Restaurant and canteen kitchens need a 20-quart (18.9 L) pasta cooker and steamer: a pot with a lift-out strainer and a lid. Cooks boil pasta in salted, foaming water and lift it out to drain, or steam vegetables over shallow water. The set must work on gas, electric and induction hobs, with up to 250 °C at the base. It is washed daily in strong detergent, so nothing inside may trap food. Staff hold it with folded cloths.

The mouth must be the standard 300 mm cookware size, so that the kitchen's loose lids fit. The set's own lid must close the pot with or without the strainer.

The maker draws stainless cookware and will build 10,000 sets a year. Its presses make at most 200 holes in one operation, and it cannot forge or coin bar.

| Target | Limit |
|---|---|
| Pot, filled to the brim | at least 18.9 L (trade size) |
| Mouth bore | 300 mm |
| Height, complete | at most 430 mm |
| Width, complete | at most 470 mm |
| Empty mass, complete | at most 9 kg |
| Carrying | full to the brim, no permanent bend |
| Food lifted in the strainer | 10 kg cooked, no permanent bend |
| Food held back | pieces of 6 mm and over |
| Draining once lifted | at most 15 s |
| Steaming without a refill | at least 30 min at 2 kW into the water |
| Room for fingers at every grip | at least 30 mm |
| Standing on flat glass | no rocking or spinning |
| Works cost per set | at most 60 dollars |

The designer's answer:

**What the mouth and the loads settle**

The 300 mm bore gives 707 cm² of water surface, so 18.9 L needs a depth of 267 mm. I make the pot 288 mm tall, which holds 20.2 L to the brim. The empty set comes to 7.9 kg, so the full one weighs 28 kg, or about 140 N on each of two handles. The strainer weighs about 3 kg with its handles. With 10 kg of food, each of its handles takes 64 N.

A single long handle loses. Reaching 200 mm out from the wall, it makes the pot 510 mm wide over the far rim, and it leaves 28 kg to one wrist. Two short handles face each other instead.

**Getting the strainer's handles out of the steam**

A basket hung wholly inside the pot is the simplest strainer, but its handles sit over boiling water and under the lid. I let the insert stand 49.5 mm above the pot's rim as a plain collar. Its handles are then outside, 65 mm above the pot's, and the collar adds 3.5 L of room for foam. Between its bends the collar has 35 mm of straight wall, just enough for a 34 mm handle plate. Doubling the collar for more foam would make the set 434 mm high, over the limit.

Below the rim the insert narrows to a cup 286 mm across. A cup that filled the bore would shut its own wall holes and rub all the way up. Only a short step of 298 mm locates it, with 1 mm of play a side, and a cone leads that step in. A bead above the step lands on the pot's rim. Its seat lies 30° off level, too blunt to wedge, so weight alone holds the insert.

**Water under the food, holes around it**

The cup's floor hangs 51.5 mm above the pot's floor. Water filled to 10 mm below the cup is 2.9 L. At 2 kW, 3.2 L boils off in an hour, so this lasts 54 minutes. With only 25 mm under the cup it would last about 19.

Holes of 5 mm hold back 6 mm pieces. The 200-hole limit gives one operation of 168 holes in the floor and one of 200 in the wall, 72 cm² in all. A cup filled 195 mm deep drains through the floor alone in 6.4 s (0.0633 m² over 0.6 × 0.0033 m², times √(2 × 0.195/9.81)). By the same sum, as many holes of 3 mm would take 18 s. The top row of wall holes is 40 mm below the pot's rim and vents the gap round the cup.

**A base for three kinds of hob**

Vessels and lid are 304 stainless, for salt water and deep drawing, but 304 spreads heat poorly and does not heat on induction. Drawing the whole pot from magnetic 430 would cure only the second fault, and 430 draws less deeply and resists salt less well. Clad sheet would cure both, but it needs a blank about 660 mm across. The heat has to be spread only under the floor, and the cost aim decides for a local base.

That base is a 5 mm core of aluminium 1050, which conducts about 14 times as well as 304, closed in by a 0.6 mm cap of 430. The cap's rim meets the pot's rounded heel, so detergent does not reach the aluminium. The core starts as a disc of 259 by 6 mm. One hot blow bonds the three layers and spreads the disc until it fills the cap.

A flat base would spin on its middle if it bowed outward. All three layers are therefore hollow by 0.5 mm, and the pot stands on a ring from 250 to 276 mm across.

**Holding 140 N on a 1 mm wall**

Rivets would put heads and gaps inside, so the handles are welded. Each is a U of 9.5 mm 304 rod. At the plate's face a leg sees 70 N × 60 mm over 84 mm³, or 50 MPa, against a yield of about 170 MPa when hot.

Welded straight to the wall, a leg would turn its moment into a pull of about 480 N over its own 9.5 mm. A 2 mm plate between them bears on the wall at its top edge and pulls on a weld 29.5 mm lower, which cuts the pull to about 155 N. Each leg passes through a raised boss and is welded behind it. Three projection welds surround each boss.

One plate and one handle serve both vessels. That makes 40,000 of each a year from one set of tools, which also serves the cost aim.

**A lid for both mouths**

Pot and collar have the same bore and the same 318 mm rim, so one lid fits either. Its 298 mm wall centres it and its flange rests on the rim. The panel is sunk 12 mm, which keeps the rod handle low. With its handle the lid weighs about 0.8 kg, so surplus steam lifts it at 8 N over 0.071 m², or 113 Pa, and no pressure builds up.

**How the pieces are made**

- **Pot and insert:** drawn in two stages with an anneal between, then restruck and trimmed. The ratio of blank to pot, 2.2, is too much for one draw. The insert is pierced after drawing, since holes in the blank would tear. Its bead is an undercut, so it is rolled, using up 3 mm of extra height.
- **Lid and cap:** one shallow draw each.
- **Handle plates:** blanked, then curved and embossed in one die.
- **Handles:** cut rod with four bends. The lid handle's soles are milled, since the shop cannot coin them.

At 1.2 mm the three drawn shells would take the set to about 9.1 kg, so pot and lid stay at 1.0 mm. There are no bought parts.

**Order of assembly**

1. Lay the core in the cap and the pot on top; tack, heat and strike. Size the hollow cold and polish while the pot can still spin.
2. Weld each handle into its plate while the back of the boss can be reached.
3. Weld two handle units to the pot and two to the insert, and the lid's handle to the lid.
4. Clean and passivate, then nest the three units.

**Check against the brief**

| Target | Verdict |
|---|---|
| Brim volume | met, 20.2 L |
| Mouth | met, 300 mm on pot and insert; the set's lid fits both |
| Height, width | met, 385 and 423 mm |
| Mass | met, 7.9 kg |
| Carrying full | to be tested; rod 50 MPa, wall by the lower welds estimated at 120 MPa |
| 10 kg of food | to be tested; collar estimated at about 80 MPa |
| Food held back | met, 5 mm holes |
| Draining | 6.4 s with plain water; to be tested with pasta |
| Steaming | met, 54 min |
| Finger room | met; 34 mm under the lid's handle, 39 between upper and lower handles, 43 to the rims |
| Standing | ring contact when cold; to be tested hot |
| Hobs, cleaning | magnetic cap; no rivets inside, but the bead leaves a groove 3.5 mm deep in the insert; to be tested |
| Cost | not costed; served by the local base and the shared handles |

One load stays open. All four side handles are specified for 140 N, and at that load the collar comes to an estimated 172 MPa, just over the hot yield of about 170. Before release the insert alone must go to 1.2 mm sheet. That adds about 0.5 kg, which the mass limit allows, and cuts the estimate to about 120 MPa (172 over 1.2²).

The trade-offs I accept:

- The base bows further inward as it heats, by an estimated 1.1 mm at 250 °C, which costs contact on glass.
- The bare steel handle plates get hot, an estimated 89 °C, so cloths are needed.
- The rims are flat single sheet with broken edges, not curled.
- The cup's wall is only 2.3% open, and there is no rest for draining over the pot.

design.py (build123d, millimetres) builds the pieces and their assembly, and ends with product, the parts list, where each made piece names the folder of its shop programs. Its other words: bodies: what moves as one, the first standing still; joins: how the copies of a body hold; joints: a tree, each at 0 in the pose drawn; loose: taken away before the rest moves; order: each copy with the way it comes from, and how far; show: about six seconds of the product at work; set: formed after fitting; carries: the load of its use; yearly: how many are made in a year; spec: the ratings, loads, sizes and flows of such a product.

FILE: design.py
"""Stainless 20-quart pasta cooker: pot with a three-layer base, perforated insert, lid."""

from math import asin, cos, degrees, radians, sin, sqrt, tan

from build123d import *


# Both vessels
BODY_R = 151  # outside of pot and collar; the mouth is the 30 cm cookware size
RIM_R = 159
RIM_BEND = 3  # under the rim
RIM_EDGE = 0.3  # the trimmed edge of each rim and of the lid is broken above and below

# Pot
POT_T = 1
POT_H = 288
HEEL = 20

# Three-layer base
CAP_T = 0.6
CAP_DRAFT = 15
CAP_BEND = 1.5
CAP_R = 141.5  # inside, where its rim meets the heel
CORE_T = 5  # heat spreader, as the bonding blow leaves it: it fills the cap up to the rim
HOLLOW = 0.5  # all three layers are dished inward, so that the pot stands on a ring and can't spin
HOLLOW_FLAT, HOLLOW_R = 50, 125  # a flat middle, then a shallow cone down to that ring

# Insert
INSERT_T = 1
COLLAR_H = 49.5  # above the pot's rim
BEAD_R = 154.5
BEAD_CREST, BEAD_H = 5, 9  # its upper flank, above the pot's rim
BEAD_BEND = 4
BEAD_STOCK = 3  # the collar is drawn so much taller, and rolling the bead takes it up
SEAT_SLOPE = 30  # blunt, so that it can't wedge
SPIGOT_R = 149  # insert and lid: 1 mm of play a side in either mouth
SPIGOT_H = 16
LEAD_H = 12  # cone from the cup to the spigot
CUP_R = 143
CUP_DEPTH = 235  # below the pot's rim
CUP_HEEL = 15
HOLE_D = 5
FLOOR_RINGS, RING_PITCH = 7, 17
WALL_ROWS, ROW_PITCH, FIRST_ROW = 10, 19, 24  # the top rows vent the gap between cup and pot
ROW_HOLES = 20  # in each row, evenly round the wall; every other row is half a step on

# Lid
LID_T = 1
LID_DEPTH = 12
LID_BEND = 3
CROWN_R = 120
CROWN_H = 9
CROWN_BLEND = 10

# Handles
ROD_D = 9.5
ROD_BEND = 18  # on the centre line
LEG_Y = 52  # half the distance between the legs
LEG_LEVEL, LEG_SLOPED = 26, 45  # lengths from corner to corner
LEG_RISE = 41  # degrees
LEG_SUNK = 2.5  # each leg passes through its boss and is welded in the hollow behind
POT_HANDLE_DROP, INSERT_HANDLE_DROP = 37, 21.5  # legs below each rim
BRIDGE_H = 39  # grip's centre line above the crown
BRIDGE_SLOPE = 65
FOOT_X = 68  # where the soles touch the crown
FOOT_TOE, FOOT_HEEL = 12, 12  # outward and inward from there
SOLE_CUT = 2.5
END_CHAMFER = 0.5

# Handle plate
PLATE_T = 2  # its back lies on the wall of pot or collar
PLATE_EDGE = 0.6  # tumbled and polished round
PAD_Y, PAD_R = 54.5, 17  # the round ends
WAIST_W = 26
WAIST_BLEND = 200
BOSS_X = 147  # the bosses' tops, from the vessel's axis
BOSS_R = 6.6
BOSS_SLOPE = 30  # off the legs' axis
BOSS_BEND, BOSS_ROOT = 2.5, 1
LEG_HOLE = 9.7
RIB_Z, RIB_H, RIB_R = 6, 1, 5  # two stiffening ribs along the waist
RIB_ARC = 22  # degrees round the vessel
SPOT_CIRCLE = 12.5  # about each pad's centre: projection welds above, beyond and below the boss
SPOT_R, SPOT_DEPTH = 3, 0.3  # the dimple that each projection leaves in front
PROJECTION_H = 0.8  # on the back, until the weld sets it down into a nugget 4.5 across

# Heights above the hob, and sizes that follow
CAP_H = CORE_T + HEEL - sqrt(HEEL**2 - (CAP_R - BODY_R + HEEL) ** 2)
CAP_FLARE = tan(radians(CAP_DRAFT))
POT_Z = CAP_T + CORE_T
POT_TOP = POT_Z + POT_H
INSERT_Z = POT_TOP - CUP_DEPTH
INSERT_H = CUP_DEPTH + COLLAR_H
INSERT_TOP = POT_TOP + COLLAR_H
LID_Z = INSERT_TOP - LID_DEPTH
CROWN_SPHERE = (CROWN_R**2 + CROWN_H**2) / (2 * CROWN_H) + LID_T
CROWN_TOP = LID_Z + LID_T + CROWN_H
FOOT_SLOPE = degrees(asin(FOOT_X / CROWN_SPHERE))
SOLE = Vector(FOOT_X, 0, sqrt(CROWN_SPHERE**2 - FOOT_X**2) - CROWN_SPHERE)  # from the crown's top


def drawn_shell(line, thickness, side=Side.LEFT):
    """A round shell of even thickness, from one face's line (axis to rim); to its left lies the inside."""
    with BuildPart() as shell:
        with BuildSketch(Plane.XZ):
            with BuildLine():
                add(line)
                offset(amount=thickness, side=side)
            make_face()
        revolve(axis=Axis.Z)
    return shell.part


def rimmed_shell(line, thickness):
    """A drawn shell that ends in a flat rim with a dressed edge."""
    with BuildPart() as shell:
        add(drawn_shell(line, thickness))
        chamfer(shell.edges().sort_by(SortBy.LENGTH)[-2:], RIM_EDGE)
    return shell.part


def hollow_floor(*corners, radius):
    """A line from the axis over the base's hollow, and on through these corners."""
    with BuildLine() as floor:
        Polyline((0, HOLLOW), (HOLLOW_FLAT, HOLLOW), (HOLLOW_R, 0))
        FilletPolyline((HOLLOW_R, 0), *corners, radius=radius)
    return floor.line


def pot_outside(rim=RIM_R):
    under_rim = POT_H - POT_T
    return hollow_floor((BODY_R, 0), (BODY_R, under_rim), (rim, under_rim), radius=[HEEL, RIM_BEND])


def cap_inside(high):
    return hollow_floor((CAP_R - CAP_H * CAP_FLARE, 0), (CAP_R + (high - CAP_H) * CAP_FLARE, high), radius=CAP_BEND)


def make_pot(rim=RIM_R):
    return rimmed_shell(pot_outside(rim), POT_T)


def make_base_cap(high=CAP_H):
    with BuildPart() as cap:
        add(drawn_shell(cap_inside(high + CAP_T), CAP_T, Side.RIGHT))
        split(bisect_by=Plane.XY.offset(high), keep=Keep.BOTTOM)
    return cap.part


def make_base_core():
    """All the room between cap and pot."""
    with BuildPart() as core:
        with BuildSketch(Plane.XZ):
            for line, mode in ((cap_inside(CAP_H + CAP_T), Mode.ADD), (Pos(0, CORE_T) * pot_outside(), Mode.SUBTRACT)):
                with BuildLine():
                    add(line)
                    Polyline(line @ 1, (0, POT_TOP), line @ 0)
                make_face(mode=mode)
        revolve(axis=Axis.Z)
    return core.part


def insert_shell(rim=RIM_R, bead=True):
    """The insert without its holes; without the bead, and taller by its stock, as it leaves the last draw."""
    slope, rim_round = radians(SEAT_SLOPE), RIM_BEND + POT_T

    def seat(r):  # the cone that lies on the round of the pot's rim
        return r, CUP_DEPTH - rim_round + rim_round / cos(slope) + (r - BODY_R - RIM_BEND) * tan(slope)

    spigot, under_rim = CUP_DEPTH - SPIGOT_H, INSERT_H - INSERT_T + (0 if bead else BEAD_STOCK)
    cup = [(0, 0), (CUP_R, 0), (CUP_R, spigot - LEAD_H), (SPIGOT_R, spigot)]
    if bead:
        shoulder = [seat(SPIGOT_R), seat(BEAD_R), (BEAD_R, CUP_DEPTH + BEAD_CREST), (BODY_R, CUP_DEPTH + BEAD_H)]
    else:
        shoulder = [seat(SPIGOT_R), (BODY_R, CUP_DEPTH + BEAD_BEND)]
    with BuildLine() as outside:
        FilletPolyline(*cup, *shoulder, (BODY_R, under_rim), (rim, under_rim),
                       radius=[CUP_HEEL, CUP_HEEL, CUP_HEEL, *[BEAD_BEND] * len(shoulder), RIM_BEND])
    return rimmed_shell(outside.line, INSERT_T)


def floor_holes():
    return [place for ring in range(1, FLOOR_RINGS + 1) for place in PolarLocations(ring * RING_PITCH, 6 * ring).local_locations]


def wall_holes():
    """Staggered rows all round the cup; each hole's z points outward."""
    step = 360 / ROW_HOLES
    return [Pos(0, 0, FIRST_ROW + row * ROW_PITCH) * place * Rot(0, 90, 0) for row in range(WALL_ROWS)
            for place in PolarLocations(CUP_R, ROW_HOLES, (row % 2 + 0.5) * step / 2).local_locations]


def make_insert(bead=True):
    with BuildPart() as insert:
        add(insert_shell(bead=bead))
        with Locations(floor_holes() + wall_holes()):  # strainer holes
            Cylinder(HOLE_D / 2, 4 * INSERT_T, mode=Mode.SUBTRACT)
    return insert.part


def make_lid(rim=RIM_R):
    with BuildLine() as underside:
        TangentArc((0, CROWN_H), (CROWN_R, 0), tangent=(1, 0))
        FilletPolyline((CROWN_R, 0), (SPIGOT_R, 0), (SPIGOT_R, LID_DEPTH), (rim, LID_DEPTH), radius=[LID_BEND + LID_T, LID_BEND - LID_T])
        fillet(underside.vertices().sort_by_distance((CROWN_R, 0))[0], CROWN_BLEND)
    return rimmed_shell(underside.line, LID_T)


def bent_rod(corners):
    with BuildPart() as rod:
        with BuildLine() as path:
            FilletPolyline(corners, radius=ROD_BEND)
        with BuildSketch(Plane(corners[0], z_dir=corners[1] - corners[0])):
            Circle(ROD_D / 2)
        sweep(path=path.line)
        chamfer(rod.faces().filter_by(GeomType.PLANE).edges(), END_CHAMFER)
    return rod.part


def side_handle_corners():
    end, knee = Vector(-LEG_SUNK, 0, 0), Vector(LEG_LEVEL, 0, 0)
    grip = knee + Vector(LEG_SLOPED, 0, 0).rotate(Axis.Y, -LEG_RISE)
    leg, across = [end, knee, grip], Vector(0, LEG_Y, 0)
    return [p - across for p in leg] + [p + across for p in reversed(leg)]


def make_side_handle():
    return bent_rod(side_handle_corners())


def sole_plane():
    """Tangent to the crown under the right foot, x toward the toe."""
    return Plane(Pos(SOLE) * Rot(0, FOOT_SLOPE, 0))


def lid_handle_corners():
    toe, heel = (sole_plane().from_local_coords((x, 0, ROD_D / 2 - SOLE_CUT)) for x in (FOOT_TOE, -FOOT_HEEL))
    shoulder = Vector(heel.X - (BRIDGE_H - heel.Z) / tan(radians(BRIDGE_SLOPE)), 0, BRIDGE_H)
    return [Vector(-p.X, 0, p.Z) for p in (toe, heel, shoulder)] + [shoulder, heel, toe]


def make_lid_handle():
    with BuildPart() as handle:
        add(bent_rod(lid_handle_corners()))
        with BuildSketch(sole_plane()):
            Rectangle(4 * FOOT_HEEL, 2 * ROD_D)
        sole = extrude(amount=-ROD_D, mode=Mode.SUBTRACT)
        mirror(sole, Plane.YZ, mode=Mode.SUBTRACT)
    return handle.part


def plate_outline():
    """Two round pads and a waist."""
    with BuildSketch() as outline:
        Rectangle(2 * PAD_Y, WAIST_W)
        with GridLocations(2 * PAD_Y, 0, 2, 1):
            Circle(PAD_R)
        fillet([v for v in outline.vertices() if abs(v.X) < PAD_Y and abs(v.Y) > WAIST_W / 4], WAIST_BLEND)
    return outline.sketch


def plate_form(under, welded=True):
    """The solid behind the plate's front (under = 0) or its back (under = PLATE_T), about the vessel's axis.
    Until it is welded, its projections stand up."""
    slope, depth = radians(BOSS_SLOPE), 2 * BOSS_R + BOSS_BEND
    top_r, rib_x = BOSS_R - under * (1 - sin(slope)) / cos(slope), BODY_R + PLATE_T + RIB_H - RIB_R
    with BuildPart() as form:
        with Locations(Plane.YZ.offset(BOSS_X - under)), GridLocations(2 * LEG_Y, 0, 2, 1):
            Cone(top_r + depth * tan(slope), top_r, depth, align=(Align.CENTER, Align.CENTER, Align.MAX))
        fillet(form.edges().group_by(Axis.X)[-1], BOSS_BEND - under)
        Cylinder(BODY_R + PLATE_T - under, 4 * PAD_R, rotation=(0, 0, 180))
        fillet(form.edges(Select.NEW), BOSS_ROOT + under)
        for z in (-RIB_Z, RIB_Z):
            with BuildSketch(Plane.XZ.rotated((0, 0, -RIB_ARC / 2))):
                with Locations((rib_x, z)):
                    Circle(RIB_R - under)
            revolve(axis=Axis.Z, revolution_arc=RIB_ARC)
            with Locations((0, 0, z)), PolarLocations(rib_x, 2, -RIB_ARC / 2, 2 * RIB_ARC):
                Sphere(RIB_R - under, rotation=(0, 0, 180))
        if not (under and welded):
            with Locations(spot_centres(under + (SPOT_DEPTH if welded else PROJECTION_H))):
                Sphere(SPOT_R, mode=Mode.SUBTRACT)
    return form.part


def spot_centres(depth):
    """Three weld projections round each boss: the centres of balls sunk so deep under the plate's front."""
    front = BODY_R + PLATE_T
    spots = [(PAD_Y, SPOT_CIRCLE), (PAD_Y + SPOT_CIRCLE, 0), (PAD_Y, -SPOT_CIRCLE)]
    return [Vector(front + SPOT_R - depth, 0, z).rotate(Axis.Z, side * degrees(asin(y / front))) for y, z in spots for side in (-1, 1)]


def make_handle_plate(welded=True):
    with BuildPart() as plate:
        with BuildSketch(Plane.YZ):
            add(plate_outline())
            with GridLocations(2 * LEG_Y, 0, 2, 1):
                Circle(LEG_HOLE / 2, mode=Mode.SUBTRACT)
        extrude(amount=RIM_R)
        add(plate_form(0, welded), mode=Mode.INTERSECT)
        front = max(plate.faces(), key=lambda face: len(face.inner_wires()))
        fillet(front.outer_wire().edges(), PLATE_EDGE)
        add(plate_form(PLATE_T, welded), mode=Mode.SUBTRACT)
    return plate.part


if __name__ == "__main__":
    plate, handle = make_handle_plate(), make_side_handle()
    mounts = [Pos(0, 0, z) * Rot(0, 0, turn) for z in (POT_TOP - POT_HANDLE_DROP, INSERT_TOP - INSERT_HANDLE_DROP) for turn in (0, 180)]
    assembly = Compound(children=[
        Pos(0, 0, POT_Z) * make_pot(),  # Pot-1
        Pos(0, 0, CAP_T) * make_base_cap(),  # Base cap-1
        Pos(0, 0, CAP_T) * make_base_core(),  # Base core-1
        Pos(0, 0, INSERT_Z) * make_insert(),  # Insert-1
        Pos(0, 0, LID_Z) * make_lid(),  # Lid-1
        Pos(0, 0, CROWN_TOP) * make_lid_handle(),  # Lid handle-1
        *[mount * plate for mount in mounts],  # Handle plate
        *[mount * Pos(BOSS_X, 0, 0) * handle for mount in mounts],  # Side handle
    ])

product = {
    "name": "Stainless pasta cooker and steamer pot, 20 quarts",
    "yearly": 10000,
    "pieces": {
        "Pot": {"folder": "pot", "material": "stainless steel 304", "finish": "brushed stainless steel"},
        "Base cap": {"folder": "base_cap", "material": "stainless steel 430", "finish": "brushed stainless steel"},
        "Base core": {"folder": "base_core", "material": "aluminium 1050-H14", "finish": "aluminium", "set": True},
        "Insert": {"folder": "insert", "material": "stainless steel 304", "finish": "polished stainless steel"},
        "Lid": {"folder": "lid", "material": "stainless steel 304", "finish": "brushed stainless steel"},
        "Lid handle": {"folder": "lid_handle", "material": "stainless steel 304", "finish": "polished stainless steel"},
        "Handle plate": {"folder": "handle_plate", "material": "stainless steel 304", "finish": "polished stainless steel", "set": True},
        "Side handle": {"folder": "side_handle", "material": "stainless steel 304", "finish": "polished stainless steel"},
    },
    "bodies": {
        "pot": ["Pot-1", "Base cap-1", "Base core-1", "Handle plate-1", "Handle plate-2", "Side handle-1", "Side handle-2"],
        "insert": ["Insert-1", "Handle plate-3", "Handle plate-4", "Side handle-3", "Side handle-4"],
        "lid": ["Lid-1", "Lid handle-1"],
    },
    "joins": [
        ["Base core-1", "Base cap-1", "weld"],  # impact bonded over the whole face and up the rim: a hot pressure weld, nothing melts
        ["Base core-1", "Pot-1", "weld"],  # impact bonded by the same blow, which sets the core and shuts the cap's rim on the heel
        *[[f"Side handle-{n}", f"Handle plate-{n}", "weld"] for n in (1, 2, 3, 4)],  # TIG, all round each leg's end, from behind the boss
        *[[f"Handle plate-{n}", "Pot-1", "weld"] for n in (1, 2)],  # six projection welds each, under a die electrode that straddles the legs
        *[[f"Handle plate-{n}", "Insert-1", "weld"] for n in (3, 4)],  # likewise
        ["Lid handle-1", "Lid-1", "weld"],  # resistance welded under each foot
    ],
    "joints": [  # insert and lid lie by their weight, turn freely and lift right off
        {"name": "drain", "type": "turn-slide", "on": "pot", "moves": "insert", "at": [0, 0, POT_TOP], "axis": [0, 0, 1],
         "range": [0, CUP_DEPTH + 20], "loose": True},
        {"name": "uncover", "type": "turn-slide", "on": "insert", "moves": "lid", "at": [0, 0, INSERT_TOP], "axis": [0, 0, 1],
         "range": [0, 100], "loose": True},
    ],
    "order": [
        {"put": ["Base cap-1"]},
        {"put": ["Base core-1"], "from": [0, 0, 1], "travel": 20},
        {"put": ["Pot-1"], "from": [0, 0, 1], "travel": 20},
        *[{"group": f"handle {n}", "steps": [{"put": [f"Handle plate-{n}"]}, {"put": [f"Side handle-{n}"], "from": [way, 0, 0], "travel": 20}]}
          for n, way in ((1, 1), (2, -1), (3, 1), (4, -1))],
        {"put": ["@handle 1"], "from": [1, 0, 0], "travel": 40},
        {"put": ["@handle 2"], "from": [-1, 0, 0], "travel": 40},
        {"group": "insert", "steps": [
            {"put": ["Insert-1"]},
            {"put": ["@handle 3"], "from": [1, 0, 0], "travel": 40},
            {"put": ["@handle 4"], "from": [-1, 0, 0], "travel": 40}]},
        {"group": "lid", "steps": [{"put": ["Lid-1"]}, {"put": ["Lid handle-1"], "from": [0, 0, 1], "travel": 20}]},
        {"put": ["@insert"], "from": [0, 0, 1], "travel": CUP_DEPTH + 20},
        {"put": ["@lid"], "from": [0, 0, 1], "travel": 40},
    ],
    "spec": {
        "size": [425, 2 * RIM_R, 385],
        "grams": 7900,
        "celsius": [5, 250],
        "loads": [{"on": f"Side handle-{n}", "newtons": 140, "way": [0, 0, 1]} for n in (1, 2, 3, 4)],  # the set full to the brim, 28 kg
    },
    "carries": [{"on": ["Insert-1"], "newtons": 100}],  # 10 kg of cooked pasta
    "show": [
        {"move": {"uncover.slide": 100}, "seconds": 1},
        {"move": {"drain.slide": CUP_DEPTH + 10}, "seconds": 2},
        {"move": {"drain.slide": 0}, "seconds": 2},
        {"move": {"uncover.slide": 0}, "seconds": 1},
    ],
}
